**Background**

An integrator surveys buildings under construction for contractors. It needs a tracked construction site robot that patrols the floors and stairs of one site each day and records panoramic pictures and laser scans from the same spots. Each robot is set up for its site, with the customer's camera and charging dock, and is looked after there. The integrator takes 50 robots a year.

**Goals**

- Climb and descend stairs of 35 degrees with 175 mm risers.
- Drive at 0.45 m/s or more on the level.
- Run 6 hours on a charge at an average of 65 W.
- Carry a 0.3 kg camera, its mount at least 0.75 m above the floor.
- While standing to record, stay upright under a 40 N push at the camera mount from any side.

**Constraints**

- Mass: 20 kg at most, so that one person can lift it into a van.
- Width: 450 mm at most. It must turn round on a landing 1 m wide.
- It must pass over cables and chips 12 mm thick.
- Camera interface: 1/4-20 UNC socket, 5.5 mm deep or more.
- Dock interface: two contacts 140 mm apart, 205 mm above the floor, 29.4 V and 4 A.
- An emergency stop must hold the robot on the stair.
- Where moving parts close on the body or on each other, they leave 25 mm for fingers or press with 150 N at most.
- Site dust and splashed water must stay out of the electronics.
- Tracks are changed on site with hand tools.

The maker is a general engineering firm with machining, fabrication, plastics and electronics assembly. Its regular suppliers cover casting, moulding, forging, extrusion, gear cutting, heat treatment, printing and coating.

**Design reasoning**

### What the stair asks

A 175 mm riser at 35 degrees has a 250 mm going, so the noses lie √(175² + 250²) = 305 mm apart. My group estimates come to 22.9 kg: hull and body 4.2, wheels and main tracks 4.5, flippers 6.0, motors 3.0, battery and electronics 3.8, mast and rails 1.4. I size with that, not with 20 kg. The pull along the stair is 22.9 × 9.81 × sin 35° = 129 N. I estimate the centre of mass 120 mm up, so on the stair the weight acts 120 × tan 35° = 84 mm behind the middle.

### Four flippers and a tail

Two short main tracks join axles 224 mm apart. Each wheel also carries a flipper, a swinging arm with its own track. With all flippers down, the tracks bear over 505 mm, 252 mm each way.

To stand on two noses, the robot needs one ahead of the weight line and one behind it. Ahead there are 252 + 84 = 336 mm of track, more than 305. Behind there are only 168 mm, so without a tail it would tip back. Two rails reach to 436 mm behind the middle, 16 mm above the track line, and close that gap. The robot climbs with the other end leading and backs down.

| Alternative | At the brief's limits | Why it loses |
|---|---|---|
| One long fixed track a side | 610 mm of contact for two noses | Turning moment 0.6 × 225 N × 0.61 m / 4 = 21 N m, against 7.6 with flippers raised |
| Longer flippers, no rails | Reach 84 + 305 = 389 mm, so 280 mm arms | Half the weight, 112 N × 0.28 m = 31 N m, exceeds the 24 N m that the pivot drive gives continuously |
| A drive motor at each wheel | Two more units of 0.55 kg | 1.1 kg more on a robot that is already heavy |

### Reaching the step under the deck

The flipper is 146.3 mm from pivot to idler. At 60 degrees up, the idler's centre is 68 + 146.3 × sin 60° = 195 mm high, above the riser. There the tip clears the body's lip by 5 mm. The idler therefore has 16 teeth: a 22-tooth one adds 7.6 mm of radius and would strike. The price is a tight belt bend.

### Torque at wheels and pivots

**Drive.** At worst the rails carry about 82 N. With friction of 0.3 the tracks must pull 129 + 25 = 154 N, or 9.4 N m at the 61.1 mm pitch radius; belt losses may bring that to 12. Each side has an 80 W motor, a 36:1 gearhead and 30 teeth into 42: 0.19 × 50.4 × 0.8 = 7.7 N m. I rate it at 7.5, so two give 15. The main track carries the drive to the idle wheel.

**Flippers.** Lifting half the robot takes 112 N × 0.146 m = 16.4 N m. One 50 W motor a pair, at 750:1, is held by current to 24 N m, 35 at peak. A friction clutch slips at 45, so a knock spares the gearhead.

### Two shafts on one axle

The flipper's 15 mm shaft runs inside the wheel's hollow shaft. All motors thus stay in the hull and no cable crosses a joint. Each flipper has its own shaft, and an Oldham coupling joins a pair, so the side plates need not line up.

The idle wheel slides 2.5 mm each way to tension the main track, and the coupling takes that offset. The flipper pinion stands straight above this axle, so the slide adds only √(45² + 2.5²) − 45 = 0.07 mm to the gear centres.

Wheel shafts run in two 25 mm bearings behind a lip seal. Two road wheels a side carry the lower run.

### Mast

The mast is a 16 × 1.5 mm tube of 7075-T6, clamped under the deck and sealed there by an O-ring. A fore-and-aft push of 69 N tips the robot. At the tracking camera's screw hole it gives 69 N × 0.473 m = 33 N m on about 150 mm³, some 220 MPa, under half the alloy's yield. The hole's edge sees over twice that, near yield: one push is borne, but fatigue from daily stairs has to be worked out.

### Pieces for fifty robots a year

I plan no mould or die at this volume. Pulleys and idlers come closest, at 8 × 50 = 400 of each a year; quotes must settle those.

| Pieces | Material | Process, and what it asks |
|---|---|---|
| Side plates, arms, wheel carriers, mast foot | 6061-T6 | Laser, then drilled or milled; flat outlines |
| Belly pan, body, deck, cowl, trays, strap | 5052-H32 | Laser; all but the deck bent, with an inside radius equal to the thickness; body welded and coated |
| Packers | 5052-H32 | Laser; picked to fit, so folds need not be exact |
| Housings, mounts, blocks, clamp | 6061-T6 | Turned or milled |
| Hollow shafts, gears, pinions | 42CrMo4 | Turned; ground or hobbed |
| Flipper shafts | Hardened shaft steel | Cut from ground bar; three keyways and a clip groove machined through the hard skin, end tapped |
| Pulleys, idlers, road wheels | Acetal | Turned, grooves milled; steel sleeves take the pulley screws' force |
| Covers, guides, bezels, camera and antenna holders, rail caps | PA12 | Powder printed |
| Rails; mast | 6063-T6 profile; 7075-T6 tube | Sawn |

Belts, gear motors, clutches, couplings, encoders, bearings, seals, battery and electronic units are bought; the power board is made to our own drawing.

### Power, leads and heat

The 25.2 V, 20 Ah pack stands low in the middle. Six hours at 65 W take 390 of its 504 Wh. A fan would draw in dust, so the electronics tray passes its heat through the side plates and four gap pads to the skin. Leads pass the battery in a clip on each side, and the pack lifts out. The stop button has two channels, which cut motor and brake supplies.

### Assembly and service

Each side plate is built up with its wheel shafts, flipper shafts and motors while it lies open. The halves slide together at the couplings, and the belly pan closes them. Body, tracks, flippers, tray, battery and deck follow. A flipper's belt is tensioned by a cam turned from outside. To change a main track, that side's two flippers come off first.

### Check against the brief

| Target | Verdict |
|---|---|
| 35 degree stair, 175 mm riser | Reach 195 mm and torque 15 N m met; grip not shown, as friction falls short: the cleats' height is to be worked out, then tested |
| 0.45 m/s | Met: 4000 rpm / 50.4 gives 0.51 m/s |
| 6 h at 65 W | Met on energy, 77 % of the pack |
| 0.3 kg camera, mount at 0.75 m | Met: 826 mm, 1/4-20 stud standing 4.5 mm |
| 40 N push | Met at 22.9 kg with the flippers down: sideways it tips at 225 N × 177 / 826 = 48 N. At 20 kg that falls to 42 N, and the belts' outer 5 mm overhang their pulleys, so the push is to be tested at that weight |
| 20 kg | Missed: about 22.9 kg. Hull, wheels and flippers must lose 2.9 kg and what the guards add; which pieces can be thinned has to be worked out |
| 450 mm wide | Met: 382 mm over the hub covers |
| 1 m landing | Met: the rail ends sweep 0.89 m |
| 12 mm debris | Met with the flippers down: 16 mm under the rails, whose ends dip (436 − 252) × 12 / 252 = 9 mm as the robot tips over a cable. With flippers raised they would dip 35 mm and strike the floor, so the controller must keep them down over debris |
| Dock contacts | Met: 140 mm apart, 205 mm high, and fused at 7.5 A for the 4 A at 29.4 V |
| Stop on the stair | Brakes met: each holds 0.4 × 50.4 = 20 N m, and 7.9 is needed. Grip is open: the tracks must hold 129 − 25 = 104 N on the 102 N they carry, so this too hangs on the cleats' height and its test |
| 25 mm or 150 N | Missed: the tracks' nips run open, and the flippers pass the body's side at 1.5 mm. Under the deck they leave 25 mm up to 48 degrees; above that 7 N m on a lever of 73 mm or more gives 96 N at most at the tip. At the body's lower edge, 78 mm above the pivot, the cleats press on a lever of only √(78² − 68²) = 38 mm, so 7 N m gives over 180 N. Fixed guards must close the nips and, flush with the body's side, the gap between it and the main tracks. For the tip, a monitor apart from the driver must stop every upward swing at 7 N m |
| Dust and splash | To be tested |
| Tracks changed with hand tools | Met, though a main track is slow |

Of these weak spots I accept only the caps' wear:

- The flippers' 7 N m limit is a driver setting, not a guard.
- The rails take load off the tracks, so grip depends on the 4 mm cleats catching the noses. The tracks then carry 184 − 82 = 102 N and must pull 154, more than friction gives: the cleats' height has to be worked out for that, and taller ones take from the 5 mm under the lip.
- At the stair's foot the rail ends skid on the floor and wear their caps.
- Belt life round the 16-tooth idler, and the tray's temperature, are to be tested.

The model that follows has none of these changes yet. Release waits for five steps:

1. Add guards and monitor, and measure the press at tip and body.
2. Work out the mast's fatigue and the cleats' height, and prove the cleats on a dusty stair, with the robot roped.
3. Bring the weight down to 20 kg, and try the 40 N push again at that weight. A trial robot may come first, lifted by two.
4. Dust and splash the closed robot, then open it: the electronics must be clean and dry.
5. Run the flipper belts on a rig, and the closed robot for 6 hours at 65 W while logging the tray's temperature.

design.py (build123d, millimetres) builds the pieces and their assembly, and ends with product, the parts list, where each made piece names the folder of its shop programs. Its other words: bodies: what moves as one, the first standing still; joins: how the copies of a body hold; joints: a tree, each at 0 in the pose drawn; couples: gears, screws, belts and cables; rolls: how it runs on the floor; cables: drawn only; order: each copy with the way it comes from, and how far; show: about six seconds of the product at work; along: threaded on before the wire is fixed; yearly: how many are made in a year; spec: the ratings, loads, sizes and flows of such a product; drives: what moves each axis; tools: tool points with their payload. Part 1 of 4:

FILE: design.py
"""Tracked site-survey robot: two main tracks, four flipper tracks, a sensor body and a camera mast."""
import math

from build123d import *


# ---- Axes. x runs along the axles, +y leads (far end), -y trails (near end).
AXLE_Y, AXLE_Z = 112, 68  # axles from the middle, and above the floor
ARM = 146.3  # flipper pivot to tip idler, with the 70-tooth belt taut
NEAR_DROOP, FAR_DROOP = 15, 7.5
SWING_DOWN, SWING_UP = 90, 60  # from level; at 64 up a tip would meet the deck's overhang
SWING_FREE = 48  # so far up, 25 is left for a hand under the overhang; beyond, the driver lifts with 7 N m at most, under 100 N at the tip
LEAD_IN = 0.5  # chamfer on bores, spigots and shaft ends
EDGE_BREAK = 0.3  # on cut edges that a hand meets: tumbled, or milled on pieces over 300 long; drawn square
NECK_PLAY, WALL_PLAY = 1, 0.5  # body over hull, and pan's walls off the side plates; packers are picked at assembly to fill them

# ---- Tracks: round-tooth 8 mm timing belts with cleats and a notched guide rib
PITCH, PULLEY_TEETH, IDLER_TEETH = 8, 48, 16
PITCH_R, IDLER_R = (PITCH * teeth / (2 * math.pi) for teeth in (PULLEY_TEETH, IDLER_TEETH))
LAND, TOOTH_R, TOOTH_IN = 0.69, 2.8, 0.4  # land inside the pitch line; a tooth's radius, its centre inside the land
TOOTH_TIP = LAND + TOOTH_IN + TOOTH_R
TRACK_W, TRACK_BACK, CLEAT_FOOT, CLEAT_CROWN = 44, 2.9, 7, 4.5
RIB_W, RIB_H, RIB_FOOT, RIB_CROWN = 5, 3.5, 6.8, 4  # the rib is one lug on each tooth: width, height over the tooth, lengths
MAIN_TEETH, MAIN_CLEATS, FLIPPER_TEETH, FLIPPER_CLEATS = 104, 24, 70, 16
MAIN_X, FLIPPER_X = 107, 155  # middles of the tracks

# ---- Hull
HULL_IN, PLATE_T, HULL_END, HULL_LOW, HULL_CORNER = 74, 6, 175, 29, 18
HULL_OUT = HULL_IN + PLATE_T
PAN_T, PAN_TOP, PLATE_TOP = 3, 128, 150
PAN_IN = HULL_LOW + PAN_T
EDGE_X, EDGE_DEEP = HULL_IN + PLATE_T / 2, 7  # M3 holes in the side plates' edges
FLOOR_SCREW_Y, END_SCREW_Z, TRAY_SCREW_Y = (-135, -65, 65, 135), (65, 105), (-124, 0, 124)
PLATE_CORNER, WALL_FLOAT, PACKER_W, PACKER_END = 17, 1, 8, 7  # the plate stands clear of the pan's slopes; the walls' holes are slots
POCKETS = ((-42, 38, 56, 100), (44, 66, 66, 100), (-154, -72, 106, 138), (-54, 54, 106, 138))  # y0, y1, z0, z1
POCKET_DEEP, POCKET_R = 4, 8

# ---- Wheel: stations are distances from the robot's middle along the axle
WHEEL_BEARING, PIVOT_BEARING, IDLER_BEARING, PINION_BEARING = (25, 42, 9), (15, 32, 9), (8, 22, 7), (17, 26, 5)  # 61905, 6002, 608, 6803
ARM_BEARING = (55, 68, 7)  # 61711
WHEEL_SEAL, PIVOT_SEAL = (30, 47, 7), (20, 32, 7)
BEARING_X, SEAL_X = (79, 97), 106
HOUSING_SPIGOT, HOUSING_FLANGE, HOUSING_FLANGE_T, HOUSING_D, HOUSING_WAIST, HOUSING_PCD = 48, 72, 5, 53, 37, 62
IDLE_FLANGE, IDLE_FLATS, IDLE_SLOT, IDLE_WASHER = 106, 60, 5, (4.3, 12, 1)
IDLE_SCREWS = tuple((x, y) for x in (-39, 39) for y in (-23, 23))  # with the hub cover off, a key reaches them through the pulleys' windows
TAKE_UP = 2.5  # the idle wheel slides so far each way: the main track's path is 827 to 837
FLANGE_X, FLANGE_T, FLANGE_D, PULLEY_PCD = 120, 6, 56, 48  # both pulleys go on from outside, and are drawn against this flange
PILOT_D, PILOT_END, SPACER_T, PULLEY_RING = 38, 141.5, 10, (22, 58, 3)
PIVOT_X, CLIP_ROOM = 123, 2
HOLLOW_BORE, BUSH_D, BUSH_L, HOLLOW_ROOM, ROOM_X = 16, 17, 15, 20, 93
DRIVE_END, IDLE_END = 51, 75  # inner ends of the hollow shafts
CLIP_T, CLIP_SLOT, CLIP_GROOVE = 1.2, 1.3, 23.9  # DIN 471, 25
SHAFT_CLIP_T, SHAFT_CLIP_SLOT, SHAFT_CLIP_GROOVE = 1, 1.1, 14.3  # DIN 471, 15
BORE_CLIP_GROOVE = 33.7  # DIN 472, 32
KEY_W, KEY_L, KEY_SHAFT, KEY_HUB = 5, 20, 3, 2.3  # DIN 6885 A 5 x 5 x 20
PULLEY_D, PULLEY_W, PULLEY_BELL, PULLEY_WEB, PULLEY_HUB, PULLEY_BOSS = 120.8, 34, 101, 4, 59, 2
PULLEY_MOUTH, PULLEY_MOUTH_L = 108, 12
GROOVE_D, RIB_SLOT, RIB_PLAY = 6, 6, 0.4  # tooth grooves; the guide rib's slot, and the room under the rib
RIB_FLOOR, IDLER_RIB_FLOOR = (round(2 * (r - TOOTH_TIP - RIB_H - RIB_PLAY), 1) for r in (PITCH_R, IDLER_R))
PULLEY_WINDOW, PULLEY_WINDOW_PCD = 18, 80
LIMITER = (4.2, 6, PULLEY_BOSS + PULLEY_WEB)  # steel sleeves through the acetal take the screws' force
LIMITER_HOLE, SPACER_HOLE = LIMITER[1] - 0.05, 4.3
SPACER_X = FLANGE_X + PULLEY_WEB + PULLEY_BOSS
PULLEY_RING_X = SPACER_X + SPACER_T + PULLEY_BOSS + PULLEY_WEB
WHEEL_SPACER = (25.2, 30, BEARING_X[1] - BEARING_X[0] - WHEEL_BEARING[2])  # between the inner rings

# ---- Road wheels: two on each side, the same as the tip idlers, on a carrier that also holds the track's jack screw
ROAD_Y, ROAD_Z = 32, AXLE_Z - PITCH_R + IDLER_R
CARRIER_T, CARRIER_Y, CARRIER_LOW, CARRIER_TOP, CARRIER_RAMP, CARRIER_ARCH = 8, 52, 18.5, 55, 30, (36, 14)
CARRIER_SCREWS, JACK_POST, JACK_L = ((-12, 46), (12, 46), (45, 56)), (14, 6), 25  # the post's width, and its height over the screw
ROAD_SPIGOT, ROAD_COLLAR, ROAD_WASHER = 10, 12, (5.3, 10, 1)

# ---- Gearing and motors
MODULE, BACKLASH, CENTRES = 1.25, 0.1, 45
DRIVE_TEETH, DRIVE_PINION, PIVOT_TEETH, PIVOT_PINION = 42, 30, 54, 18
GEAR_X, GEAR_W, GEAR_HUB = 55.5, 10, 34
DRIVE_KEY_X, COUPLING_KEY_X, CLUTCH_KEY_X, ARM_KEY_X = 67, 17.5, 40, 163
PINION_X, PINION_W, PINION_L, PINION_HUB = 55, 11, 18, 19
PINION_TAIL, DRIVE_SET, PIVOT_SET = 10, 14.5, -5  # the flipper pinion's hub reaches back to its gearhead; set screws, from the teeth
PINION_END = PINION_L + PINION_BEARING[2]
PINION_POCKET = PINION_BEARING[1] + 0.02, PINION_X + PINION_END + 0.5 - HULL_IN  # in the side plate: the bearing floats in it, and spares the gearhead's shaft
MOTOR_D, MOTOR_PILOT, MOTOR_PCD, MOTOR_SHAFT, MOTOR_SHAFT_L = 42, 25, 35, 10, 23
MOTOR_KEY_W, MOTOR_KEY_HUB = 3, 1.4
DRIVE_GEARHEAD, PIVOT_GEARHEAD, MOTOR_L, BRAKE_L, DRIVE_BRAKE, PIVOT_BRAKE = 46, 53, 27, 18, 40, 32
DRIVE_MOUNT, PIVOT_MOUNT = (70, 51, 25), (76, 57, 35)  # length, gap between the legs, height; the flipper's stands over the clutch
MOUNT_W, MOUNT_T, MOUNT_R, MOUNT_BORE, MOUNT_HOLE_X, MOUNT_EDGE = 40, 5, 3, MOTOR_PILOT + 0.04, 12, 5
DOWEL_D, DOWEL_L, DOWEL_DEEP = 4, 10, 7
DOWEL_PRESS, DOWEL_SLIP = DOWEL_D - 0.02, DOWEL_D + 0.02
CLUTCH_D, CLUTCH_SLEEVE, CLUTCH_FLANGE, CLUTCH_NUT, CLUTCH_TAIL, CLUTCH_L, CLUTCH_SET = 58, 40, 7.5, 10.5, 28, 35.5, 30
COUPLING_D, COUPLING_FACE, COUPLING_END, COUPLING_TENON = 40, 6, 27.5, (10, 5)
COUPLING_PLAY = 0.5  # the disc's end float: each hub is set half of it back, and each shaft ends short of its hub's tenon
RING_D, RING_W, RING_HUB, RING_L, READER_GAP, READER = 40, 10, 27, 18, 0.6, (25, 35, 10)
READER_R, READER_PITCH, READER_SINK, STAY = 37.5, 28, 3, (10, 40, 28)
READER_HOLES, READER_X = ((READER_R, -READER_PITCH / 2), (READER_R, READER_PITCH / 2)), HULL_IN - STAY[2]

# ---- Flipper: s runs along the arm from the pivot
SHAFT_D, SHAFT_START, SHAFT_END, SLEEVE_L, WASHER_T = 15, COUPLING_FACE + COUPLING_PLAY, 178.5, 14, 1.6
SHAFT_TAP, BLOCK_TAP, AXLE_TAP = 14, 8, 10  # depths of thread
ARM_T, ARM_GAP, ARM_ROOT_W, ARM_TIP_R, OUTER_ROOT_R, INNER_ROOT_R = 4, 39, 54, 12, 41, 40
INNER_TIP_R, ARM_BOSS_R, ARM_BOSS_H, ARM_SEAT = 9, 39, 2, ARM_BEARING[1] + 0.03  # the short nose lets the belt come back with the idler
INNER_X, OUTER_X = FLIPPER_X - ARM_GAP / 2 - ARM_T, FLIPPER_X + ARM_GAP / 2
SLOT_BACK, SLOT_ON = 8, 2  # the idler's travel for fitting and tensioning the belt
SLEEVE_X, PIVOT_SHIM = PIVOT_X + PIVOT_BEARING[2], (15.1, 21, 0.5)  # the shim is picked at assembly to take out the end play
HUB_X, HUB_D, HUB_FLANGE, HUB_FLANGE_T, HUB_PCD = SLEEVE_X + SLEEVE_L + PIVOT_SHIM[2], 24, 44, 6, 35
BLOCK_S, BLOCK_H, BLOCK_SCREW_S, GUIDE_SCREW_S = (63, 93), 18, (69, 87), 78
GUIDE_S, GUIDE_WALL, GUIDE_GAP = (64, 119), 3.5, 2.5  # the taut belt runs clear of the guide until an edge presses it in
IDLER_D = 39.3
IDLER_W, IDLER_WAIST, SHIM_T = 32, 17, 1
FORK_T, FORK_H, FORK_BACK, FORK_NOSE, FORK_PLAY = 2, 18, 24, 9, 0.4
CAM_D, CAM_JOURNAL, CAM_L, CAM_TAP, CAM_SLOT = 20, 9, ARM_GAP + ARM_T, 10, (1.5, 2.5)
CAM_THROW, CAM_S = (SLOT_BACK + SLOT_ON) / 2, ARM - FORK_BACK + (SLOT_ON - SLOT_BACK - CAM_D) / 2
CAM_TURN = math.degrees(math.acos((SLOT_BACK - SLOT_ON) / 2 / CAM_THROW))  # as set, with the belt taut
COVER_D, COVER_H, COVER_RIM, COVER_FLAT, COVER_HOLE = 126, 12.5, 2, 36, 17
COVER_WALL, COVER_PCD, COVER_SEAT = 2, 72, 4.5

# ---- Body, deck and cowl
SHEET_T, BODY_X, NECK_LOW, SHELF_Z, BODY_TOP, LIP_X, LIP_Y = 2, 130, 115, 146, 229, 144, 190
NECK_X, BODY_Y = HULL_OUT + NECK_PLAY + SHEET_T, HULL_END + NECK_PLAY + SHEET_T
NECK_SCREW_Y, NECK_SCREW_Z, NECK_HOLE, NECK_PACKER_W = (-164, -62, 62, 164), 121.5, 5, 10
DECK_T, DECK_X, DECK_Y, DECK_R = 3, 158, 191, 3
GASKET_T, DECK_SHIM = 1.5, (3.1, 6, 1)  # the foam is squeezed by a third, until the deck lies on the shims
DECK_Z = BODY_TOP + DECK_SHIM[2]
DECK_TOP = DECK_Z + DECK_T
SIDE_HOLES = [(side * 138.5, y) for y in (-156, -52, 52, 156) for side in (-1, 1)]  # in the lip
END_HOLES = [(x, end * 185) for end in (-1, 1) for x in (-52, 52)]  # the near pair holds the deck down beside the mast
CORNER_SCREWS, DECK_SCREWS = SIDE_HOLES[:2], SIDE_HOLES[2:6] + END_HOLES[:2]  # the corner screws' ends hang under the lip
FAR_SCREWS = SIDE_HOLES[6:] + END_HOLES[2:]  # these go in from below, so that the deck lifts with cowl and lidar on it
DECK_GROMMET, DECK_GROMMET_Y = (14, 4), 135  # hole and bore, for the lidar's lead under the cowl
COWL_FOOT, COWL_BROW, COWL_TOP = 73, 133, 260
COWL_POSTS = tuple((x, y) for x in (-120, 120) for y in (146, 168))
STOP_AT, LAMP_AT, START_AT, SOCKET_AT, WINDOW_Z = (78, 191), (110, 185), (110, 166), (-73, 190), 176
WINDOW, BEZEL_RIM, BEZEL_FLANGE, SOCKET_HOLE = (80, 23), 3, 1.2, (10.2, 4.7)
PANE, PANE_GAP = (86, 29, 1.5), 0.8
STOP_HOLE, LAMP_HOLE, BUTTON_HOLE = 22.3, 10.2, 16.2  # IEC 60947-5-1 for the stop button
STOP_DEEP, STOP_TRAVEL, LAMP_DEEP, BUTTON_DEEP, SOCKET_DEEP = 47, 5, 22, 33, 12
POWER_AT, CONTACT_X, CONTACT_Z = (-100, 200), 70, 205  # on the far panel, beside a second window for the leading camera
INSULATOR, CONTACT_HOLE, CONTACT_HEAD, CONTACT_STUD = (24, 5), 12, (16, 3), 22
THIN_NUT, TERMINAL_T, TERMINAL_L, TERMINAL_AXIS = 2.5, 0.75, 17, 1.65  # M5 ring terminal between two nuts

# ---- Mast and sensors
MAST_Y, MAST_D, MAST_WALL, MAST_LOW = -141, 16, 1.5, 200
MAST_TOP, MAST_HOLE, MAST_KEY_Z, TIE_Z, TIE = 820, 4.2, 207, 790, (2.5, 1)  # a screw in the lower hole clocks the mast
MAST_CORD, MAST_GLAND = 2, 19.2  # O-ring round the mast, squeezed by a fifth in the deck's hole
GLAND_LEAD, GLAND_ANGLE = 1.2, 20  # the ring's lead-in under the deck, ISO 3601-2: its mouth is wider than the free ring
GLAND_MOUTH = MAST_GLAND + 2 * GLAND_LEAD * math.tan(math.radians(GLAND_ANGLE))
FOOT, FOOT_SCREWS, CABLE_HOLE, CABLE_Y = (94, 100, 8), tuple((x, y) for x in (-38, 38) for y in (-27, 7, 41)), 20, 24
BACKING, BACKING_Y, FOOT_BORE = (90, 80, 4), 7, MAST_D + 0.25
BUSH_LEADS, COAX_D, LEAD_D = 5, 2.5, 3  # four leads round the cable bush's middle; their plugs pass its hole
CLAMP_X, CLAMP_Y, CLAMP_H, CLAMP_SLIT, CLAMP_SCREW_Y, CLAMP_FIX = 19, (-19, 12), 28, 2, -13, ((-14, 4), (14, 4))
CLAMP_R, CLAMP_TAP = 2, 10
CAP_D, CAP_T, CAP_PLUG, STUD_D, STUD_PITCH, STUD_L = 20, 6, 22, 6.35, 1.27, 4.5  # 1/4-20 UNC camera stud, ISO 1222
STUD_SCREW_L, STUD_TAP = 12.7, 11  # the stud is a set screw, locked in the cap at that height
BAR_TOP, BAR_W, BAR_H, BAR_BAND, BAR_T, BAR_NOTCH, BAR_LOBE, BAR_WALL = 507, 160, 47, 26, 22, 26, (37, 77), 3
BAR_SCREW, BAR_SINK, BAR_CAP_X, BAR_SPLIT, ANTENNA_X = (38, -9), 2, 45, 0.5, 68
WHIP_BASE, WHIP_CONE, WHIP_D = (11, 59), 14, 3
WHIP_L, WHIP_STUD, BAR_COAX_Z, BAR_COAX_SLOT = 285, 11, -33, 4
BAR_GRIP, BAR_GRIP_DEEP = (13, -13), 8  # two more screws from behind, close to the mast, do the clamping
TRACKER_Z, TRACKER, TRACKER_Y, TRACKER_HOLES = 353, (108, 24.5, 12.5), 18, 50
COLLAR_D, COLLAR_H, COLLAR_PLATE, COLLAR_BOSS = 24, 20, (60, 4), 13
DEPTH_CAMERA, DEPTH_HOLES = (90, 25, 25), 45
LIDAR_Y, LIDAR_BASE, LIDAR_D, LIDAR_H, LIDAR_HOLES, LIDAR_PLATE, LIDAR_PORT = 168, (44, 26), 42, 55, 32, (72, 44, 2), 14
PANORAMA = (48, 24, 130)

# ---- Rails: 20 x 20 profile, slot 6
RAIL, RAIL_X, RAIL_Z, RAIL_Y, RAIL_L, RAIL_CAP_T = 20, 45, 26, -166, 270, 3
RAIL_RAMP = 30  # the leading end rides over what has passed under the belly
RAIL_SLOT, RAIL_LIP, RAIL_POCKET, RAIL_CORE, RAIL_BORE, RAIL_TAP = 6.2, 1.8, 11, 7.8, 4.2, 12
BRACKET_T, BRACKET_WEB, BRACKET_R, BRACKET_X, BRACKET_TOP, BRACKET_L = 7, 5, 6, (35, 65), 94, 50
BRACKET_HOLE_X, BRACKET_HOLE_Z, BRACKET_HOLE_Y = 48, (62, 77), (-196, -216)
NUT_BAR, NUT_BAR_Z, NUT_BAR_WINDOW = (146, 36, 8), 70, (72, 22)  # inside the hull: takes the brackets' screws, and leads their moment to the side plates

# ---- Battery and electronics
BATTERY, PAD_T, STRAP_GAP, CRADLE_H, CRADLE_PLAY = (124, 76, 145), 5, 3.5, 24, 0.5  # the strap squeezes its pad by 30 %
CRADLE_SCREWS, CRADLE_LEAN = ((-40, 0), (40, 0)), 7
BATTERY_KEY, BATTERY_PLAY = 14, 1  # one bevelled corner: the pack passes the tray's window one way round only
BATTERY_Z = PAN_IN + SHEET_T + PAD_T
BATTERY_TOP = BATTERY_Z + BATTERY[2]
TRAY_X, TRAY_Y, TRAY_TOP, TRAY_TAB, TRAY_NOTCH = 124, 141, PLATE_TOP + SHEET_T, (62, 184), (34, 12)  # the notch passes the stop button's contacts
TRAY_WINDOW, TRAY_WINDOW_X = (64, 58), 13  # under the power board
GAP_PAD, GAP_PAD_AT = (30, 80, 2.5), (106, 88)  # squeezed by a fifth, four of them lead the tray's heat into the body's shelves
P_CLIP_D, P_CLIP_W, P_CLIP_T, P_CLIP_REACH = 10, 10, 1.2, 13
STRAP_W, STRAP_FOOT, STRAP_SCREW_Y = 30, 54, 48.5
EAR_L, EAR_T, EAR_HOLE, TRAY_STUD_L = 10.5, 3, 4.5, 8  # drivers and controller stand on studs, with an ear at each end
DRIVER, DRIVER_AT = (36, 90, 13), (105, 88)  # the far one; the near one is turned round
CONTROLLER, CONTROLLER_AT = (28, 56, 9), (105, -75)
COMPUTER, COMPUTER_AT, COMPUTER_HOLES = (100, 78, 36), (-23, 102), (70, 60)
RADIO, RADIO_AT, RADIO_HOLES = (56, 78, 26), (58, 81), 60
BOARD, BOARD_AT, BOARD_POST, BOARD_HOLES = (132, 84, 1.6), (-6, -99), 10, tuple((x, y) for x in (-60, -22, 60) for y in (-37, 37))
BOARD_Z = PLATE_TOP + BOARD_POST
PLUGS = {"battery": (24, 35), "near driver": (42, 33), "far driver": (51, 33), "charge": (-33, 30), "pack switch": (-46, 37),
         "near safety": (-59, 24), "computer": (-59, 9), "radio": (-59, -5), "power button": (-59, -21),
         "far safety": (60, 12), "lamp": (60.5, 0), "start": (60.5, -11), "stop": (60.5, -24), "controller": (36, -37)}
SOCKET_H = 3
BATTERY_SOCKETS = {"power": (36, -12), "switch": (-40, -10)}
COMPUTER_PORTS, COMPUTER_PORT_Z = {"power": -30, "depth": -19, "service": -8, "tracker": 3, "panorama": 14}, 26
COMPUTER_SOCKETS = {"controller": (36, -25), "radio": (36, 0), "leading": (36, 25)}
RADIO_SOCKETS = {"power": (-18, -29), "left": (-4, -29), "right": (10, -29), "computer": (-12, 0), "lidar": (0, 31)}
CONTROLLER_SOCKETS = {"board": (-7, -8), "near": (-7, 8), "far": (7, -8), "computer": (7, 8)}
DRIVER_SOCKETS = {"drive motor": (-9, 28), "flipper motor": (9, 28), "drive brake": (-9, 14), "flipper brake": (9, 14), "encoder": (-9, 0),
                  "CAN": (9, -14), "supply": (-9, -28), "safety": (9, -28)}

# ---- Harness: the height at which each lead crosses the body, and the x of each lane along the left wall
LEVELS = {"battery": 201, "pack switch": 197, "near driver": 193, "far driver": 175, "near safety": 180, "far safety": 199, "safety end": 218,
          "supply end": 187, "charge": 205, "computer": 174, "radio": 206, "radio end": 191, "power button": 176, "controller": 188, "lamp": 176,
          "start": 174, "near CAN": 218, "far CAN": 208, "CAN end": 194, "USB": 213, "USB end": 208, "link": 203, "depth": 205, "service": 191,
          "leading": 205, "coax": 209, "tracker": 210, "panorama": 200, "lidar": 248, "lidar loop": 200}
LANES = {"power": -92, "depth": -98, "service": -104, "tracker": -110, "panorama": -116}
RISERS = {"drive motor": (65, 148, 186), "drive brake": (66, 144, 180), "flipper motor": (63, 158, 182), "flipper brake": (65, 163, 178),
          "encoder": (52, 153, 182)}  # x, y and top, where the far end's leads come up past the tray
IN_CLIP = {"charge plus": 3, "charge minus": 2, "computer": 5, "radio": 4, "power button": None, "depth": 1, "service": 0, "far plus": 5, "far minus": 3,
           "far safety": None, "far CAN": 0, "USB": 2}  # six places round each clip's middle
UNDER_TRAY, BEHIND_BATTERY, CHARGE_LANE, OVER_BOARD = 141.5, 50, -37, (-40, -84)
BEND, CLIP_RUN = 3.3, 10  # a lead's bend radius, in diameters; half the straight run through a clip

# ---- Threads and standard parts
COARSE = {3: 0.5, 4: 0.7, 5: 0.8, 6: 1, STUD_D: STUD_PITCH}
CLEAR = {3: 3.4, 4: 4.5, 5: 5.5, 6: 6.6}
REAM_STOCK, REAM_RUN = 0.2, 1  # the drill before a reamer is so much smaller, and goes so much deeper
SUNK = 2.24  # ISO 10642 head, in diameters
HEX_KEY = {3: 2, 4: 2.5, 5: 3, 6: 4}
PRESS_NUT = (6.3, 1.5, 4.2)  # M3: body, height, shank
INSERT_D, INSERT_L = 5, 6

UP, DOWN = (Align.CENTER, Align.CENTER, Align.MIN), (Align.CENTER, Align.CENTER, Align.MAX)
X, Y, Z = Vector(1, 0, 0), Vector(0, 1, 0), Vector(0, 0, 1)


# ================================================================ sketches that several pieces share
def polar(r, degrees):
    return r * math.cos(math.radians(degrees)), r * math.sin(math.radians(degrees))


def bolt_circle(pcd, count=4, start=45):
    return [polar(pcd / 2, start + 360 * k / count) for k in range(count)]


def at(origin, z_dir, x_dir=None):
    """A place whose z axis points along z_dir."""
    z_dir = Vector(z_dir)
    return Location(Plane(origin, x_dir or (Y if abs(z_dir.X) > 0.9 else X), z_dir))


def outline(points, plane=Plane.XY):
    with BuildSketch(plane) as sketch:
        with BuildLine():
            Polyline(*points, close=True)
        make_face()
    return sketch.sketch


def half_section(*runs):
    """Runs of (radius, z) that close round a turned piece's wall."""
    return outline([point for run in runs for point in run], Plane.XZ)


def bent(points, t, plane):
    """Section of a bent sheet: one face follows the points, the metal lies to their left, and each inside radius is t."""
    face = [Vector(p) for p in points]
    ways = [(b - a).normalized() for a, b in zip(face, face[1:])]
    left = [Vector(-w.Y, w.X) for w in ways]
    mitres = [left[0], *((a + b) / (1 + a.dot(b)) for a, b in zip(left, left[1:])), left[-1]]
    back = [p + m * t for p, m in zip(face, mitres)]
    with BuildSketch(plane) as sketch:
        with BuildLine():
            Polyline(*face, *back[::-1], close=True)
        make_face()
        for k in range(1, len(face) - 1):
            inner, outer = (back[k], face[k]) if ways[k - 1].cross(ways[k]).Z > 0 else (face[k], back[k])
            fillet(sketch.vertices().sort_by_distance(inner)[0], t)
            fillet(sketch.vertices().sort_by_distance(outer)[0], 2 * t)
    return sketch.sketch


def pilot_depth(d, depth):
    """How deep a blind thread is drilled."""
    return depth + 3 * COARSE[d]


def tapped(d, depth):
    """The room of a blind tapped hole, from z = 0 down."""
    core, drilled = (d - COARSE[d]) / 2, pilot_depth(d, depth)
    with BuildPart() as room:
        revolve(half_section([(0, 0), (d / 2, 0), (d / 2, -depth), (core, -depth), (core, -drilled), (0, -drilled - 0.6 * core)]), Axis.Z)
    return room.part


def tooth_gap(teeth):
    """One gap of a 20 degree involute spur gear, about +x."""
    pitch = MODULE * teeth / 2
    base, tip, root = pitch * math.cos(math.radians(20)), pitch + MODULE, pitch - 1.25 * MODULE
    involute = lambda r: math.degrees(math.tan(a := math.acos(min(base / r, 1))) - a)
    half = lambda r: math.degrees((math.pi * MODULE / 2 + BACKLASH) / 2 / pitch) - involute(pitch) + involute(r)
    low, beyond = max(base, root), tip + 0.2
    with BuildSketch() as sketch:
        with BuildLine():
            for side in (-1, 1):
                ThreePointArc(*[polar(r, side * half(r)) for r in (low, (low + tip) / 2, beyond)])
                if low > root:
                    Line(polar(root, side * half(low)), polar(low, side * half(low)))
            for r, at_r in ((root, low), (beyond, beyond)):
                Line(polar(r, -half(at_r)), polar(r, half(at_r)))
        make_face()
    return sketch.sketch


# ================================================================ hull
PAN_FACE = [(-HULL_END, PAN_TOP), (-HULL_END, HULL_LOW + HULL_CORNER), (HULL_CORNER - HULL_END, HULL_LOW),
            (HULL_END - HULL_CORNER, HULL_LOW), (HULL_END, HULL_LOW + HULL_CORNER), (HULL_END, PAN_TOP)]
PLATE_END = HULL_END - PAN_T - WALL_PLAY
MOUNT_FRAMES = (Pos(CENTRES - AXLE_Y, AXLE_Z), Pos(AXLE_Y, AXLE_Z + CENTRES) * Rot(0, 0, 90))  # drive motor inboard, flipper motor above
MOUNT_SIZES = (DRIVE_MOUNT, PIVOT_MOUNT)


def mount_screws(mount):
    return [(-side * MOUNT_HOLE_X, side * (mount[0] / 2 - MOUNT_EDGE)) for side in (1, -1)]


def mount_dowels(mount):
    return [(-x, y) for x, y in mount_screws(mount)]


def under_mounts(holes):
    return [tuple((frame * Pos(*p)).position)[:2] for frame, mount in zip(MOUNT_FRAMES, MOUNT_SIZES) for p in holes(mount)]


PLATE_PINIONS, PLATE_DOWELS = [tuple(frame.position)[:2] for frame in MOUNT_FRAMES], under_mounts(mount_dowels)
PLATE_TAPS = [*[(y - AXLE_Y, AXLE_Z + z) for y, z in bolt_circle(HOUSING_PCD)], *[(AXLE_Y + y, AXLE_Z + z) for y, z in IDLE_SCREWS],
              *under_mounts(mount_screws), *CARRIER_SCREWS, *[(y, NECK_SCREW_Z) for y in NECK_SCREW_Y]]
READER_TAPS = [(-AXLE_Y - y, AXLE_Z + z) for y, z in READER_HOLES]
PLATE_EDGE_TAPS = [*[((y, PAN_IN, PLATE_T / 2), (0, -1, 0)) for y in FLOOR_SCREW_Y],
                   *[((end * PLATE_END, z, PLATE_T / 2), (end, 0, 0)) for end in (-1, 1) for z in END_SCREW_Z],
                   *[((y, PLATE_TOP, PLATE_T / 2), (0, 1, 0)) for y in TRAY_SCREW_Y]]


def make_side_blank(stock=0):
    with BuildPart() as blank:
        with BuildSketch() as face:
            right = [(PLATE_END - PLATE_CORNER, PAN_IN), (PLATE_END, PAN_IN + PLATE_CORNER), (PLATE_END, PLATE_TOP)]
            Polygon(*right, *[(-y, z) for y, z in right[::-1]], align=None)
            fillet(face.vertices(), PAN_T)
            with Locations((-AXLE_Y, AXLE_Z)):
                Circle(HOUSING_SPIGOT / 2 - stock, mode=Mode.SUBTRACT)
            with Locations((AXLE_Y, AXLE_Z)):  # the idle housing's spigot slides here
                SlotCenterToCenter(2 * TAKE_UP, HOUSING_SPIGOT - 2 * stock, mode=Mode.SUBTRACT)
        extrude(amount=PLATE_T)
    return blank.part


def make_side_plate():
    """Lies in its own XY with the inner face on z = 0; the left one is the right one turned round."""
    with BuildPart() as plate:
        add(make_side_blank())
        with BuildSketch():
            for y0, y1, z0, z1 in POCKETS:
                with Locations(((y0 + y1) / 2, (z0 + z1) / 2)):
                    RectangleRounded(y1 - y0, z1 - z0, POCKET_R)
        extrude(amount=POCKET_DEEP, mode=Mode.SUBTRACT)
        with Locations(*PLATE_PINIONS):
            Cylinder(PINION_POCKET[0] / 2, PINION_POCKET[1], align=UP, mode=Mode.SUBTRACT)
        with Locations(*PLATE_TAPS):
            Hole(4 / 2)
        with Locations(*READER_TAPS):
            Hole(3 / 2)
        with Locations(*PLATE_DOWELS):
            Hole(DOWEL_PRESS / 2)
        with Locations(*[at(p, out) for p, out in PLATE_EDGE_TAPS]):
            add(tapped(3, EDGE_DEEP), mode=Mode.SUBTRACT)
    return plate.part


def make_belly_pan():
    with BuildPart() as pan:
        extrude(bent(PAN_FACE, PAN_T, Plane.YZ), amount=HULL_OUT + SHEET_T, both=True)
        with BuildSketch(Plane.XY.offset(NECK_LOW - 1)):  # stepped in, clear of the welds in the body's neck
            with Locations((-NECK_X, 0), (NECK_X, 0)):
                Rectangle(4 * SHEET_T, 3 * HULL_END)
        extrude(amount=PAN_TOP, mode=Mode.SUBTRACT)
        with BuildSketch():  # notched round the road wheels' carriers
            with Locations((-HULL_OUT - CARRIER_T / 2, 0), (HULL_OUT + CARRIER_T / 2, 0)):
                Rectangle(CARRIER_T + 1, 2 * CARRIER_Y + 2)
        extrude(amount=PAN_IN, mode=Mode.SUBTRACT)
        with Locations(*[(side * EDGE_X, y, HULL_LOW) for side in (-1, 1) for y in FLOOR_SCREW_Y], *[(x, y, HULL_LOW) for x, y in CRADLE_SCREWS]):
            Cylinder(CLEAR[3] / 2, PAN_T, align=UP, mode=Mode.SUBTRACT)
        with BuildSketch(Plane.XZ):
            with Locations(*[(side * EDGE_X, z) for side in (-1, 1) for z in END_SCREW_Z]):
                SlotCenterToCenter(2 * WALL_FLOAT, CLEAR[3], rotation=90)
        extrude(amount=HULL_END, both=True, mode=Mode.SUBTRACT)
        with Locations(*[at((side * BRACKET_HOLE_X, -HULL_END, z), Y) for side in (-1, 1) for z in BRACKET_HOLE_Z]):
            Cylinder(CLEAR[5] / 2, PAN_T, align=UP, mode=Mode.SUBTRACT)
    return pan.part


def packer(stations, wide, hole, t):
    """A strip along x whose slots open toward +y, so that it slides in over the loose screws."""
    with BuildPart() as strip:
        with BuildSketch():
            with Locations(((stations[0] + stations[-1]) / 2, 0)):
                Rectangle(stations[-1] - stations[0] + 2 * PACKER_END, wide)
            with Locations(*[(s, wide / 2) for s in stations]):
                SlotCenterToCenter(wide, hole, rotation=90, mode=Mode.SUBTRACT)
        extrude(amount=t)
    return strip.part


def make_wall_packer():
    return packer(END_SCREW_Z, PACKER_W, CLEAR[3], WALL_PLAY)


def make_neck_packer():
    return packer(NECK_SCREW_Y, NECK_PACKER_W, CLEAR[4], NECK_PLAY)


def make_wheel_carrier():
    """Drawn as the side plate is, and bears on it with z = 0. Both ends are ramps; the post at the idle end is tapped for the jack screw."""
    post, over = JACK_POST
    toe = CARRIER_Y - (HULL_LOW - CARRIER_LOW) / math.tan(math.radians(CARRIER_RAMP))
    with BuildPart() as carrier:
        with BuildSketch() as face:
            Polygon((toe, CARRIER_LOW), (CARRIER_Y, HULL_LOW), (CARRIER_Y, AXLE_Z + over), (CARRIER_Y - post, AXLE_Z + over), (CARRIER_Y - post, CARRIER_TOP),
                    (-ROAD_Y, CARRIER_TOP), (-CARRIER_Y, PAN_IN + over), (-CARRIER_Y, HULL_LOW), (-toe, CARRIER_LOW), align=None)
            fillet(face.vertices(), 3)
            with Locations((0, PAN_IN)):
                SlotOverall(*CARRIER_ARCH, mode=Mode.SUBTRACT)
        extrude(amount=CARRIER_T)
        with Locations((-ROAD_Y, ROAD_Z), (ROAD_Y, ROAD_Z)):
            Hole(ROAD_SPIGOT / 2)
        with Locations(*CARRIER_SCREWS):
            Hole(CLEAR[4] / 2)
        with Locations(at((CARRIER_Y, AXLE_Z, CARRIER_T / 2), X)):
            Hole(4 / 2, post)
    return carrier.part


def road_axle_profile():
    """As (radius, z), about the track's middle: a spigot pressed into the carrier, a collar, and the bearings' seat."""
    c, spigot, seat, shoulder = 0.3, ROAD_SPIGOT / 2 + 0.02, IDLER_BEARING[0] / 2 - 0.005, HULL_OUT + CARRIER_T - MAIN_X
    start, end = shoulder - CARRIER_T + LEAD_IN, IDLER_W / 2
    return [(spigot - c, start), (spigot, start + c), (spigot, shoulder), (ROAD_COLLAR / 2, shoulder), (ROAD_COLLAR / 2, -end), (seat, -end), (seat, end - c), (seat - c, end)]


def make_road_axle():
    profile = road_axle_profile()
    with BuildPart() as axle:
        revolve(half_section([(0, profile[0][1])], profile, [(0, profile[-1][1])]), Axis.Z)
        with Locations((0, 0, IDLER_W / 2)):
            add(tapped(5, AXLE_TAP), mode=Mode.SUBTRACT)
    return axle.part


# ================================================================ wheels
def housing_profile(flange):
    """Outside and bore as (radius, z); z = 0 is the face that bears on the side plate."""
    c, end, start = LEAD_IN, SEAL_X + WHEEL_SEAL[2] - HULL_OUT, 1 - PLATE_T
    spigot, seat, seal = HOUSING_SPIGOT / 2 - 0.015, WHEEL_BEARING[1] / 2 - 0.01, WHEEL_SEAL[1] / 2
    inner, outer, step = BEARING_X[0] + WHEEL_BEARING[2] - HULL_OUT, BEARING_X[1] - HULL_OUT, SEAL_X - HULL_OUT
    outside = [(spigot - c, start), (spigot, start + c), (spigot, 0), (flange / 2, 0), (flange / 2, HOUSING_FLANGE_T),
               (HOUSING_D / 2, HOUSING_FLANGE_T), (HOUSING_D / 2, end - c), (HOUSING_D / 2 - c, end)]
    bore = [(seat + c, start), (seat, start + c), (seat, inner), (HOUSING_WAIST / 2, inner), (HOUSING_WAIST / 2, outer), (seat, outer),
            (seat, step - c), (seat + c, step), (seal, step), (seal, end - 1), (seal + 0.4, end)]
    return outside, bore


def make_bearing_housing():
    outside, bore = housing_profile(HOUSING_FLANGE)
    with BuildPart() as housing:
        revolve(half_section(outside, bore[::-1]), Axis.Z)
        with Locations(*bolt_circle(HOUSING_PCD)):
            Hole(CLEAR[4] / 2)
    return housing.part


def make_idle_housing():
    """Slides along x, and its flange covers the side plate's slot. The jack screw on its rim only sets it; the four screws in its slots clamp it."""
    outside, bore = housing_profile(IDLE_FLANGE)
    with BuildPart() as housing:
        revolve(half_section(outside, bore[::-1]), Axis.Z)
        Box(2 * IDLE_FLANGE, IDLE_FLATS, 2 * IDLE_FLANGE, mode=Mode.INTERSECT)
        with BuildSketch():
            with Locations(*IDLE_SCREWS):
                SlotCenterToCenter(2 * TAKE_UP, IDLE_SLOT)
        extrude(amount=HOUSING_FLANGE_T, mode=Mode.SUBTRACT)
    return housing.part


def make_wheel_spacer():
    """With an anvil under the inboard inner ring, the force that presses the shaft in passes through this and spares the balls."""
    with BuildPart() as spacer:
        add(make_ring(*WHEEL_SPACER))
    return spacer.part


WHEEL_SEAT, PIVOT_NEST = WHEEL_BEARING[0] + 0.01, PIVOT_BEARING[1] - 0.02  # k6 and N7: both rings turn under their load
WHEEL_STEM, STEM_X = WHEEL_BEARING[0] - 0.02, BEARING_X[0] - 0.6  # inboard of its seat the shaft slides through the bearings


def hollow_shaft_profile(inner_end):
    """Outside and bore as (radius, z); z = 0 is the flange's outer face."""
    c, start, end, land, floor = LEAD_IN, inner_end - FLANGE_X, PILOT_END - FLANGE_X, SEAL_X - FLANGE_X, PIVOT_X - FLANGE_X
    stem, seat, pilot, nest, lip = WHEEL_STEM / 2, WHEEL_SEAT / 2, PILOT_D / 2 - 0.02, PIVOT_NEST / 2, WHEEL_SEAL[0] / 2
    step, room = STEM_X - FLANGE_X, ROOM_X - FLANGE_X
    outside = [(stem - c, start), (stem, start + c), (stem, step - c), (seat, step), (seat, land), (lip - 1, land), (lip, land + 1.7), (lip, -FLANGE_T),
               (FLANGE_D / 2 - c, -FLANGE_T), (FLANGE_D / 2, c - FLANGE_T), (FLANGE_D / 2, -c), (FLANGE_D / 2 - c, 0), (pilot, 0), (pilot, end - 1), (pilot - 1, end)]
    bore = [(BUSH_D / 2 + c, start), (BUSH_D / 2, start + c), (BUSH_D / 2, start + BUSH_L), (HOLLOW_BORE / 2, start + BUSH_L),
            (HOLLOW_BORE / 2, room - 0.3 * (HOLLOW_ROOM - HOLLOW_BORE)), (HOLLOW_ROOM / 2, room), (HOLLOW_ROOM / 2, floor - CLIP_ROOM),
            (nest - 3, floor - CLIP_ROOM), (nest - 3, floor), (nest, floor), (nest, end - c), (nest + c, end)]
    return outside, bore


def hollow_shaft(inner_end, clip_face):
    outside, bore = hollow_shaft_profile(inner_end)
    with BuildPart() as shaft:
        revolve(half_section(outside, bore[::-1]), Axis.Z)
        with BuildSketch(Plane.XY.offset(clip_face - FLANGE_X)):
            Circle(WHEEL_BEARING[0])
            Circle(CLIP_GROOVE / 2, mode=Mode.SUBTRACT)
        extrude(amount=-CLIP_SLOT, mode=Mode.SUBTRACT)
        with Locations((0, 0, SLEEVE_X - FLANGE_X)):
            Cylinder(BORE_CLIP_GROOVE / 2, CLIP_SLOT, align=UP, mode=Mode.SUBTRACT)
        with Locations(*bolt_circle(PULLEY_PCD)):
            Hole(4 / 2)
    return shaft.part


def make_idle_shaft():
    with BuildPart() as shaft:
        add(hollow_shaft(IDLE_END, BEARING_X[0]))
    return shaft.part


def make_drive_shaft():
    with BuildPart() as shaft:
        add(hollow_shaft(DRIVE_END, GEAR_X))
        with BuildSketch(Plane.YZ.offset(WHEEL_BEARING[0] / 2 - KEY_SHAFT)):  # the thin wall takes only a 5 mm key
            with Locations((0, DRIVE_KEY_X - FLANGE_X)):
                SlotOverall(KEY_L, KEY_W, rotation=90)
        extrude(amount=KEY_W, mode=Mode.SUBTRACT)
    return shaft.part


def pulley_profile():
    """Outside and bore as (radius, z); z = 0 bears on the spacer."""
    c, end, web = LEAD_IN, PULLEY_BOSS + PULLEY_W, PULLEY_BOSS + PULLEY_WEB
    outside = [(PULLEY_HUB / 2, 0), (PULLEY_HUB / 2, PULLEY_BOSS), (PULLEY_D / 2, PULLEY_BOSS), (PULLEY_D / 2, end)]
    bore = [(PILOT_D / 2 + c, 0), (PILOT_D / 2, c), (PILOT_D / 2, web - c), (PILOT_D / 2 + c, web), (PULLEY_BELL / 2 - 1, web), (PULLEY_BELL / 2, web + 1),
            (PULLEY_BELL / 2, end - PULLEY_MOUTH_L), (PULLEY_MOUTH / 2, end - PULLEY_MOUTH_L + 2), (PULLEY_MOUTH / 2, end)]
    return outside, bore


TOOTH_GROOVES, IDLER_GROOVES = (bolt_circle(2 * (r - LAND - TOOTH_IN), teeth, 0) for r, teeth in ((PITCH_R, PULLEY_TEETH), (IDLER_R, IDLER_TEETH)))
PULLEY_WINDOWS = bolt_circle(PULLEY_WINDOW_PCD, 8, 22.5)


def make_track_pulley():
    outside, bore = pulley_profile()
    with BuildPart() as pulley:
        revolve(half_section(outside, bore[::-1]), Axis.Z)
        with BuildSketch(Plane.XY.offset(PULLEY_BOSS + PULLEY_W / 2)):
            Circle(PULLEY_D)
            Circle(RIB_FLOOR / 2, mode=Mode.SUBTRACT)
        extrude(amount=RIB_SLOT / 2, both=True, mode=Mode.SUBTRACT)
        with Locations(*TOOTH_GROOVES):
            Hole(GROOVE_D / 2)
        with Locations(*PULLEY_WINDOWS):
            Hole(PULLEY_WINDOW / 2)
        with Locations(*bolt_circle(PULLEY_PCD)):
            Hole(LIMITER_HOLE / 2)
    return pulley.part


def spacer_profile():
    """Outside and bore as (radius, z); the inner arm's bearing is pressed on against the shoulder."""
    c, r, seat, bore, shoulder = LEAD_IN, PULLEY_HUB / 2, ARM_BEARING[0] / 2 + 0.005, PILOT_D / 2 + 0.05, SPACER_T - ARM_BEARING[2]
    outside = [(r - c, 0), (r, c), (r, shoulder), (seat, shoulder), (seat, SPACER_T - c), (seat - c, SPACER_T)]
    return outside, [(bore + c, 0), (bore, c), (bore, SPACER_T - c), (bore + c, SPACER_T)]


def make_pulley_spacer():
    outside, bore = spacer_profile()
    with BuildPart() as spacer:
        revolve(half_section(outside, bore[::-1]), Axis.Z)
        with Locations(*bolt_circle(PULLEY_PCD)):
            Hole(SPACER_HOLE / 2)
    return spacer.part


def make_pulley_ring():
    """Lies on the four limiters, holds the outer pulley, and shields the pivot's seal."""
    with BuildPart() as ring:
        add(make_ring(*PULLEY_RING))
        with Locations(*bolt_circle(PULLEY_PCD)):
            Hole(CLEAR[4] / 2)
    return ring.part


def track(tip_r, centres, teeth, cleats):
    """A belt round a pulley at the origin and a wheel of pitch radius tip_r at x = centres. It runs open, without a guard at its nips."""
    lean = math.asin((PITCH_R - tip_r) / centres)
    wrap, run = math.pi / 2 + lean, centres * math.cos(lean)
    length = 2 * (PITCH_R * wrap + run + tip_r * (math.pi - wrap))

    def point(s, out):  # s along the pitch line from the back of the pulley, out from that line
        s = (s + length / 2) % length - length / 2
        on_run = min(max(abs(s) - PITCH_R * wrap, 0), run)
        on_tip = max(abs(s) - PITCH_R * wrap - run, 0)
        turn, share = min(abs(s) / PITCH_R, wrap) + on_tip / tip_r, on_run / run
        radius = PITCH_R + (tip_r - PITCH_R) * share + out
        return centres * share - radius * math.cos(turn), math.copysign(radius * math.sin(turn), s)

    def loop(out):
        a, b = PITCH_R * wrap, PITCH_R * wrap + run
        with BuildSketch() as sketch:
            with BuildLine():
                ThreePointArc(point(-a, out), point(0, out), point(a, out))
                Line(point(a, out), point(b, out))
                ThreePointArc(point(b, out), point(length / 2, out), point(-b, out))
                Line(point(-b, out), point(-a, out))
            make_face()
        return sketch.sketch

    def outward(s):
        return at(point(s, 0), Z, Vector(point(s, 1)) - Vector(point(s, 0)))

    crown = AXLE_Z - PITCH_R
    with BuildPart() as belt:
        with BuildSketch():
            add(loop(TRACK_BACK))
            with Locations(*[outward(k * length / cleats) for k in range(cleats)]):
                Polygon((2, -CLEAT_FOOT / 2), (crown, -CLEAT_CROWN / 2), (crown, CLEAT_CROWN / 2), (2, CLEAT_FOOT / 2), align=None)
            add(loop(-LAND), mode=Mode.SUBTRACT)
            with Locations(*[point(k * length / teeth, -LAND - TOOTH_IN) for k in range(teeth)]):
                Circle(TOOTH_R)
        extrude(amount=TRACK_W / 2, both=True)
        with BuildSketch():
            with Locations(*[outward(k * length / teeth) for k in range(teeth)]):
                Polygon((0, RIB_FOOT / 2), (-TOOTH_TIP - RIB_H, RIB_CROWN / 2), (-TOOTH_TIP - RIB_H, -RIB_CROWN / 2), (0, -RIB_FOOT / 2), align=None)
        extrude(amount=RIB_W / 2, both=True)
    return belt.part


def make_main_track():
    return track(PITCH_R, 2 * AXLE_Y, MAIN_TEETH, MAIN_CLEATS)

def make_flipper_track():
    return track(IDLER_R, ARM, FLIPPER_TEETH, FLIPPER_CLEATS)


# ================================================================ gearing
def gear_profile(teeth, face, bore, *hub, tail=0):
    """A gear blank's outside and bore as (radius, z), with its teeth from z = 0 to face; hub is the outside from there on, and tail a pinion's hub below them."""
    c, tip, length = LEAD_IN, MODULE * (teeth / 2 + 1), hub[-1][1] if hub else face
    below = [(PINION_HUB / 2 - c, -tail), (PINION_HUB / 2, c - tail), (PINION_HUB / 2, 0)] if tail else []
    return [*below, (tip, 0), (tip, face), *hub], [(bore / 2 + c, -tail), (bore / 2, c - tail), (bore / 2, length - c), (bore / 2 + c, length)]


GEAR_L, GEAR_NOSE, PINION_JOURNAL = BEARING_X[0] - GEAR_X, 1.8, PINION_BEARING[0] + 0.01  # the nose bears on the inner ring only
DRIVE_GEAR = (DRIVE_TEETH, GEAR_W, WHEEL_BEARING[0] + 0.02, (GEAR_HUB / 2, GEAR_W), (GEAR_HUB / 2, GEAR_L - GEAR_NOSE), (GEAR_HUB / 2 - GEAR_NOSE, GEAR_L))
PIVOT_GEAR = (PIVOT_TEETH, GEAR_W, CLUTCH_SLEEVE + 0.05)
PINION = (PINION_W, MOTOR_SHAFT + 0.01, (PINION_HUB / 2, PINION_W), (PINION_HUB / 2, PINION_L), (PINION_JOURNAL / 2, PINION_L),
          (PINION_JOURNAL / 2, PINION_END - LEAD_IN), (PINION_JOURNAL / 2 - LEAD_IN, PINION_END))


def gear(teeth, face, *rest, tail=0):
    outside, inside = gear_profile(teeth, face, *rest, tail=tail)
    with BuildPart() as wheel:
        revolve(half_section(outside, inside[::-1]), Axis.Z)
        gap = extrude(tooth_gap(teeth), amount=face, dir=Z, mode=Mode.PRIVATE)
        with PolarLocations(0, teeth, 180 / teeth):  # a tooth stands on +x
            add(gap, mode=Mode.SUBTRACT)
    return wheel.part


def make_drive_gear():
    with BuildPart() as wheel:
        add(gear(*DRIVE_GEAR))
        Box(WHEEL_BEARING[0] / 2 + KEY_HUB, KEY_W, GEAR_L, align=(Align.MIN, Align.CENTER, Align.MIN), mode=Mode.SUBTRACT)
    return wheel.part


def make_flipper_gear():
    """No keyway: the clutch's linings grip its faces, so it runs without grease, against the pinion's dry film."""
    with BuildPart() as wheel:
        add(gear(*PIVOT_GEAR))
    return wheel.part


def pinion(teeth, set_screw, tail=0):
    with BuildPart() as wheel:
        add(gear(teeth, *PINION, tail=tail))
        Box(MOTOR_SHAFT / 2 + MOTOR_KEY_HUB, MOTOR_KEY_W, 2 * PINION_END, align=(Align.MIN, Align.CENTER, Align.CENTER), mode=Mode.SUBTRACT)
        with Locations(at((0, 0, set_screw), -X)):
            Cylinder(3 / 2, PINION_HUB, align=UP, mode=Mode.SUBTRACT)
    return wheel.part


def make_drive_pinion():
    return pinion(DRIVE_PINION, DRIVE_SET)


def make_flipper_pinion():
    return pinion(PIVOT_PINION, PIVOT_SET, PINION_TAIL)


def motor_mount(size):
    """The gearhead bears on z = 0, the legs on the side plate; x points away from the axle."""
    long, gap, high = size
    with BuildPart() as mount:
        with BuildSketch():
            RectangleRounded(MOUNT_W, long, MOUNT_R)
        extrude(amount=high)
        with Locations((0, 0, MOUNT_T)):
            Box(MOUNT_W, gap, high, align=UP, mode=Mode.SUBTRACT)
            Hole(MOUNT_BORE / 2)
            with Locations(*bolt_circle(MOTOR_PCD)):
                CounterSinkHole(CLEAR[4] / 2, SUNK * 4 / 2, counter_sink_angle=90)
        with Locations(*[(x, y, high) for x, y in mount_screws(size)]):
            Hole(CLEAR[4] / 2)
        with Locations(*[(x, y, high) for x, y in mount_dowels(size)]):
            CounterBoreHole((DOWEL_D - REAM_STOCK) / 2, DOWEL_SLIP / 2, DOWEL_DEEP, DOWEL_DEEP + REAM_RUN)
    return mount.part


def make_motor_mount():
    return motor_mount(DRIVE_MOUNT)


def make_flipper_mount():
    return motor_mount(PIVOT_MOUNT)


def make_encoder_stay():
    """Stands on the side plate that carries the ring's shaft, and holds the reader off it; the gap is set with a feeler while that half lies open."""
    with BuildPart() as stay:
        with Locations((READER_R, 0, 0)):
            Box(*STAY, align=UP)
        with Locations(*READER_HOLES):
            Hole(CLEAR[3] / 2)
    return stay.part


# ================================================================ flippers
SHAFT_KEYS = (COUPLING_KEY_X, CLUTCH_KEY_X, ARM_KEY_X)


def make_flipper_shaft():
    """One in each wheel, so that the two side plates need not line up. Ground bar, h6: a flipper comes off without a puller."""
    with BuildPart() as shaft:
        with Locations((0, 0, SHAFT_START)):
            Cylinder(SHAFT_D / 2, SHAFT_END - SHAFT_START, align=UP)
        chamfer(shaft.edges().filter_by(GeomType.CIRCLE), LEAD_IN)
        with BuildSketch(Plane.XY.offset(PIVOT_X)):
            Circle(SHAFT_D)
            Circle(SHAFT_CLIP_GROOVE / 2, mode=Mode.SUBTRACT)
        extrude(amount=-SHAFT_CLIP_SLOT, mode=Mode.SUBTRACT)
        with BuildSketch(Plane.YZ.offset(SHAFT_D / 2 - KEY_SHAFT)):
            with Locations(*[(0, z) for z in SHAFT_KEYS]):
                SlotOverall(KEY_L, KEY_W, rotation=90)
        extrude(amount=KEY_W, mode=Mode.SUBTRACT)
        with Locations((0, 0, SHAFT_END)):
            add(tapped(6, SHAFT_TAP), mode=Mode.SUBTRACT)
    return shaft.part


def hub_profile():
    """Outside and bore as (radius, z); z = 0 bears on the outer arm."""
    c, start, r, bore = LEAD_IN, HUB_X - OUTER_X, HUB_D / 2, SHAFT_D / 2 + 0.01
    outside = [(r - c, start), (r, start + c), (r, -HUB_FLANGE_T), (HUB_FLANGE / 2, -HUB_FLANGE_T), (HUB_FLANGE / 2, 0), (r, 0), (r, ARM_T - c), (r - c, ARM_T)]
    return outside, [(bore + c, start), (bore, start + c), (bore, ARM_T)]


def make_arm_hub():
    outside, bore = hub_profile()
    with BuildPart() as hub:
        revolve(half_section(outside, bore[::-1]), Axis.Z)
        Box(SHAFT_D / 2 + KEY_HUB, KEY_W, 2 * (OUTER_X - HUB_X), align=(Align.MIN, Align.CENTER, Align.CENTER), mode=Mode.SUBTRACT)
        with Locations(*bolt_circle(HUB_PCD)):
            Hole(5 / 2)
    return hub.part


def arm_outline(root_r, nose, tip_r, slot):
    """A root disc and a tapered arm along +x, with the idler's slot."""
    lean = math.degrees(math.asin((ARM_ROOT_W / 2 - tip_r) / nose))
    (root_x, root_y), (tip_x, tip_y) = polar(ARM_ROOT_W / 2, 90 - lean), polar(tip_r, 90 - lean)
    with BuildSketch() as sketch:
        Circle(root_r)
        Polygon((root_x, -root_y), (nose + tip_x, -tip_y), (nose + tip_x, tip_y), (root_x, root_y), align=None)
        with Locations((nose, 0)):
            Circle(tip_r)
        fillet(sketch.vertices().filter_by_position(Axis.X, 0, root_r).filter_by(lambda v: abs(v.Y) > 1), 10)
        with Locations((ARM + (SLOT_ON - SLOT_BACK) / 2, 0)):
            SlotCenterToCenter(SLOT_ON + SLOT_BACK, slot, mode=Mode.SUBTRACT)
    return sketch.sketch


COVER_SCREWS = bolt_circle(COVER_PCD, 3, 60)


def make_outer_arm():
    with BuildPart() as arm:
        extrude(arm_outline(OUTER_ROOT_R, ARM + SLOT_ON, ARM_TIP_R, CLEAR[5]), amount=ARM_T)
        Hole(HUB_D / 2 + 0.1)
        with Locations(*bolt_circle(HUB_PCD)):
            Hole(CLEAR[5] / 2)
        with Locations(*COVER_SCREWS):
            Hole(3 / 2)
        with Locations((CAM_S, 0)):
            Hole(CAM_JOURNAL / 2 + 0.15)
        with Locations(*[(s, 0, ARM_T) for s in BLOCK_SCREW_S]):
            CounterSinkHole(CLEAR[4] / 2, SUNK * 4 / 2, counter_sink_angle=90)
    return arm.part


def make_inner_blank():
    with BuildPart() as blank:
        extrude(arm_outline(INNER_ROOT_R, ARM, INNER_TIP_R, IDLER_BEARING[0] + 0.3).moved(Pos(0, 0, ARM_T)), amount=-ARM_T - ARM_BOSS_H)
        Hole(ARM_SEAT / 2)
    return blank.part


def make_inner_arm():
    """The sealed bearing's thin outer ring slips into the boss with retaining compound, which sets once the outer arm has placed the flipper."""
    with BuildPart() as arm:
        add(make_inner_blank())
        with BuildSketch():
            Circle(2 * ARM)
            Circle(ARM_BOSS_R, mode=Mode.SUBTRACT)
        extrude(amount=-ARM_BOSS_H, mode=Mode.SUBTRACT)
        with Locations(*[at((s, 0, 0), -Z) for s in (*BLOCK_SCREW_S, CAM_S)]):
            CounterSinkHole(CLEAR[4] / 2, SUNK * 4 / 2, counter_sink_angle=90)
    return arm.part


def make_arm_block():
    """Spaces the two arm plates; x is s along the arm, z = 0 the track's middle."""
    with BuildPart() as block:
        with Locations((BLOCK_S[0], 0, 0)):
            Box(BLOCK_S[1] - BLOCK_S[0], BLOCK_H, ARM_GAP, align=(Align.MIN, Align.CENTER, Align.CENTER))
        with Locations(*[at((s, 0, side * ARM_GAP / 2), Z * side) for s in BLOCK_SCREW_S for side in (-1, 1)]):
            add(tapped(4, BLOCK_TAP), mode=Mode.SUBTRACT)
        with Locations(at((GUIDE_SCREW_S, 0, 0), Y)):
            Hole(4 / 2)
    return block.part


GUIDE_SEAT = BLOCK_H / 2 + 8


def make_track_guide():
    """Backs the flipper track's lower run, on the arm block's +y face."""
    lean = math.asin((PITCH_R - IDLER_R) / ARM)
    run = lambda s, inside=0: (PITCH_R - TOOTH_TIP - GUIDE_GAP - inside - s * math.sin(lean)) / math.cos(lean)
    (s0, s1), top, wall = GUIDE_S, BLOCK_H / 2, GUIDE_WALL
    with BuildPart() as guide:
        extrude(outline([(s0, top), (s1, top), (s1, run(s1, 2)), (s1 - 6, run(s1 - 6)), (s0 + 6, run(s0 + 6)), (s0, run(s0, 2))]), amount=ARM_GAP / 2 - 0.3, both=True)
        window = GUIDE_SCREW_S + 8
        extrude(outline([(window, top + wall), (s1 - wall, top + wall), (s1 - wall, run(s1 - wall, wall + RIB_H)), (window, run(window, wall + RIB_H))]),
                amount=ARM_GAP, both=True, mode=Mode.SUBTRACT)
        extrude(outline([(s0, run(s0, RIB_H + RIB_PLAY)), (s1, run(s1, RIB_H + RIB_PLAY)), (s1, run(s0)), (s0, run(s0))]), amount=RIB_SLOT / 2, both=True, mode=Mode.SUBTRACT)
        with Locations(at((GUIDE_SCREW_S, run(s0), 0), Y)):
            CounterBoreHole(CLEAR[4] / 2, 4.2, run(s0) - GUIDE_SEAT)
    return guide.part


def make_tension_fork():
    """The idler turns about z; the cam bears on the whole width of the back, at -x."""
    half = ARM_GAP / 2
    with BuildPart() as fork:
        extrude(bent([(FORK_NOSE, half), (-FORK_BACK, half), (-FORK_BACK, FORK_PLAY - half), (FORK_NOSE, FORK_PLAY - half)], FORK_T, Plane.XZ), amount=FORK_H / 2, both=True)
        fillet(fork.edges().filter_by(Axis.Z).group_by(Axis.X)[-1], FORK_NOSE - 3)
        Cylinder(CLEAR[5] / 2, half, align=UP, mode=Mode.SUBTRACT)
        Cylinder(IDLER_BEARING[0] / 2 + 0.1, half, align=DOWN, mode=Mode.SUBTRACT)
    return fork.part


def make_tension_cam():
    """z = 0 is clamped to the inner arm. A screwdriver turns the journal from outside, and the lobe pushes the fork out."""
    with BuildPart() as cam:
        with Locations((CAM_THROW, 0, 0)):
            Cylinder(CAM_D / 2, ARM_GAP - FORK_PLAY, align=UP)
        Cylinder(CAM_JOURNAL / 2, CAM_L, align=UP)
        with Locations((0, 0, CAM_L)):
            Box(CAM_JOURNAL, *CAM_SLOT, align=DOWN, mode=Mode.SUBTRACT)
        with Locations(at((0, 0, 0), -Z)):
            add(tapped(4, CAM_TAP), mode=Mode.SUBTRACT)
    return cam.part
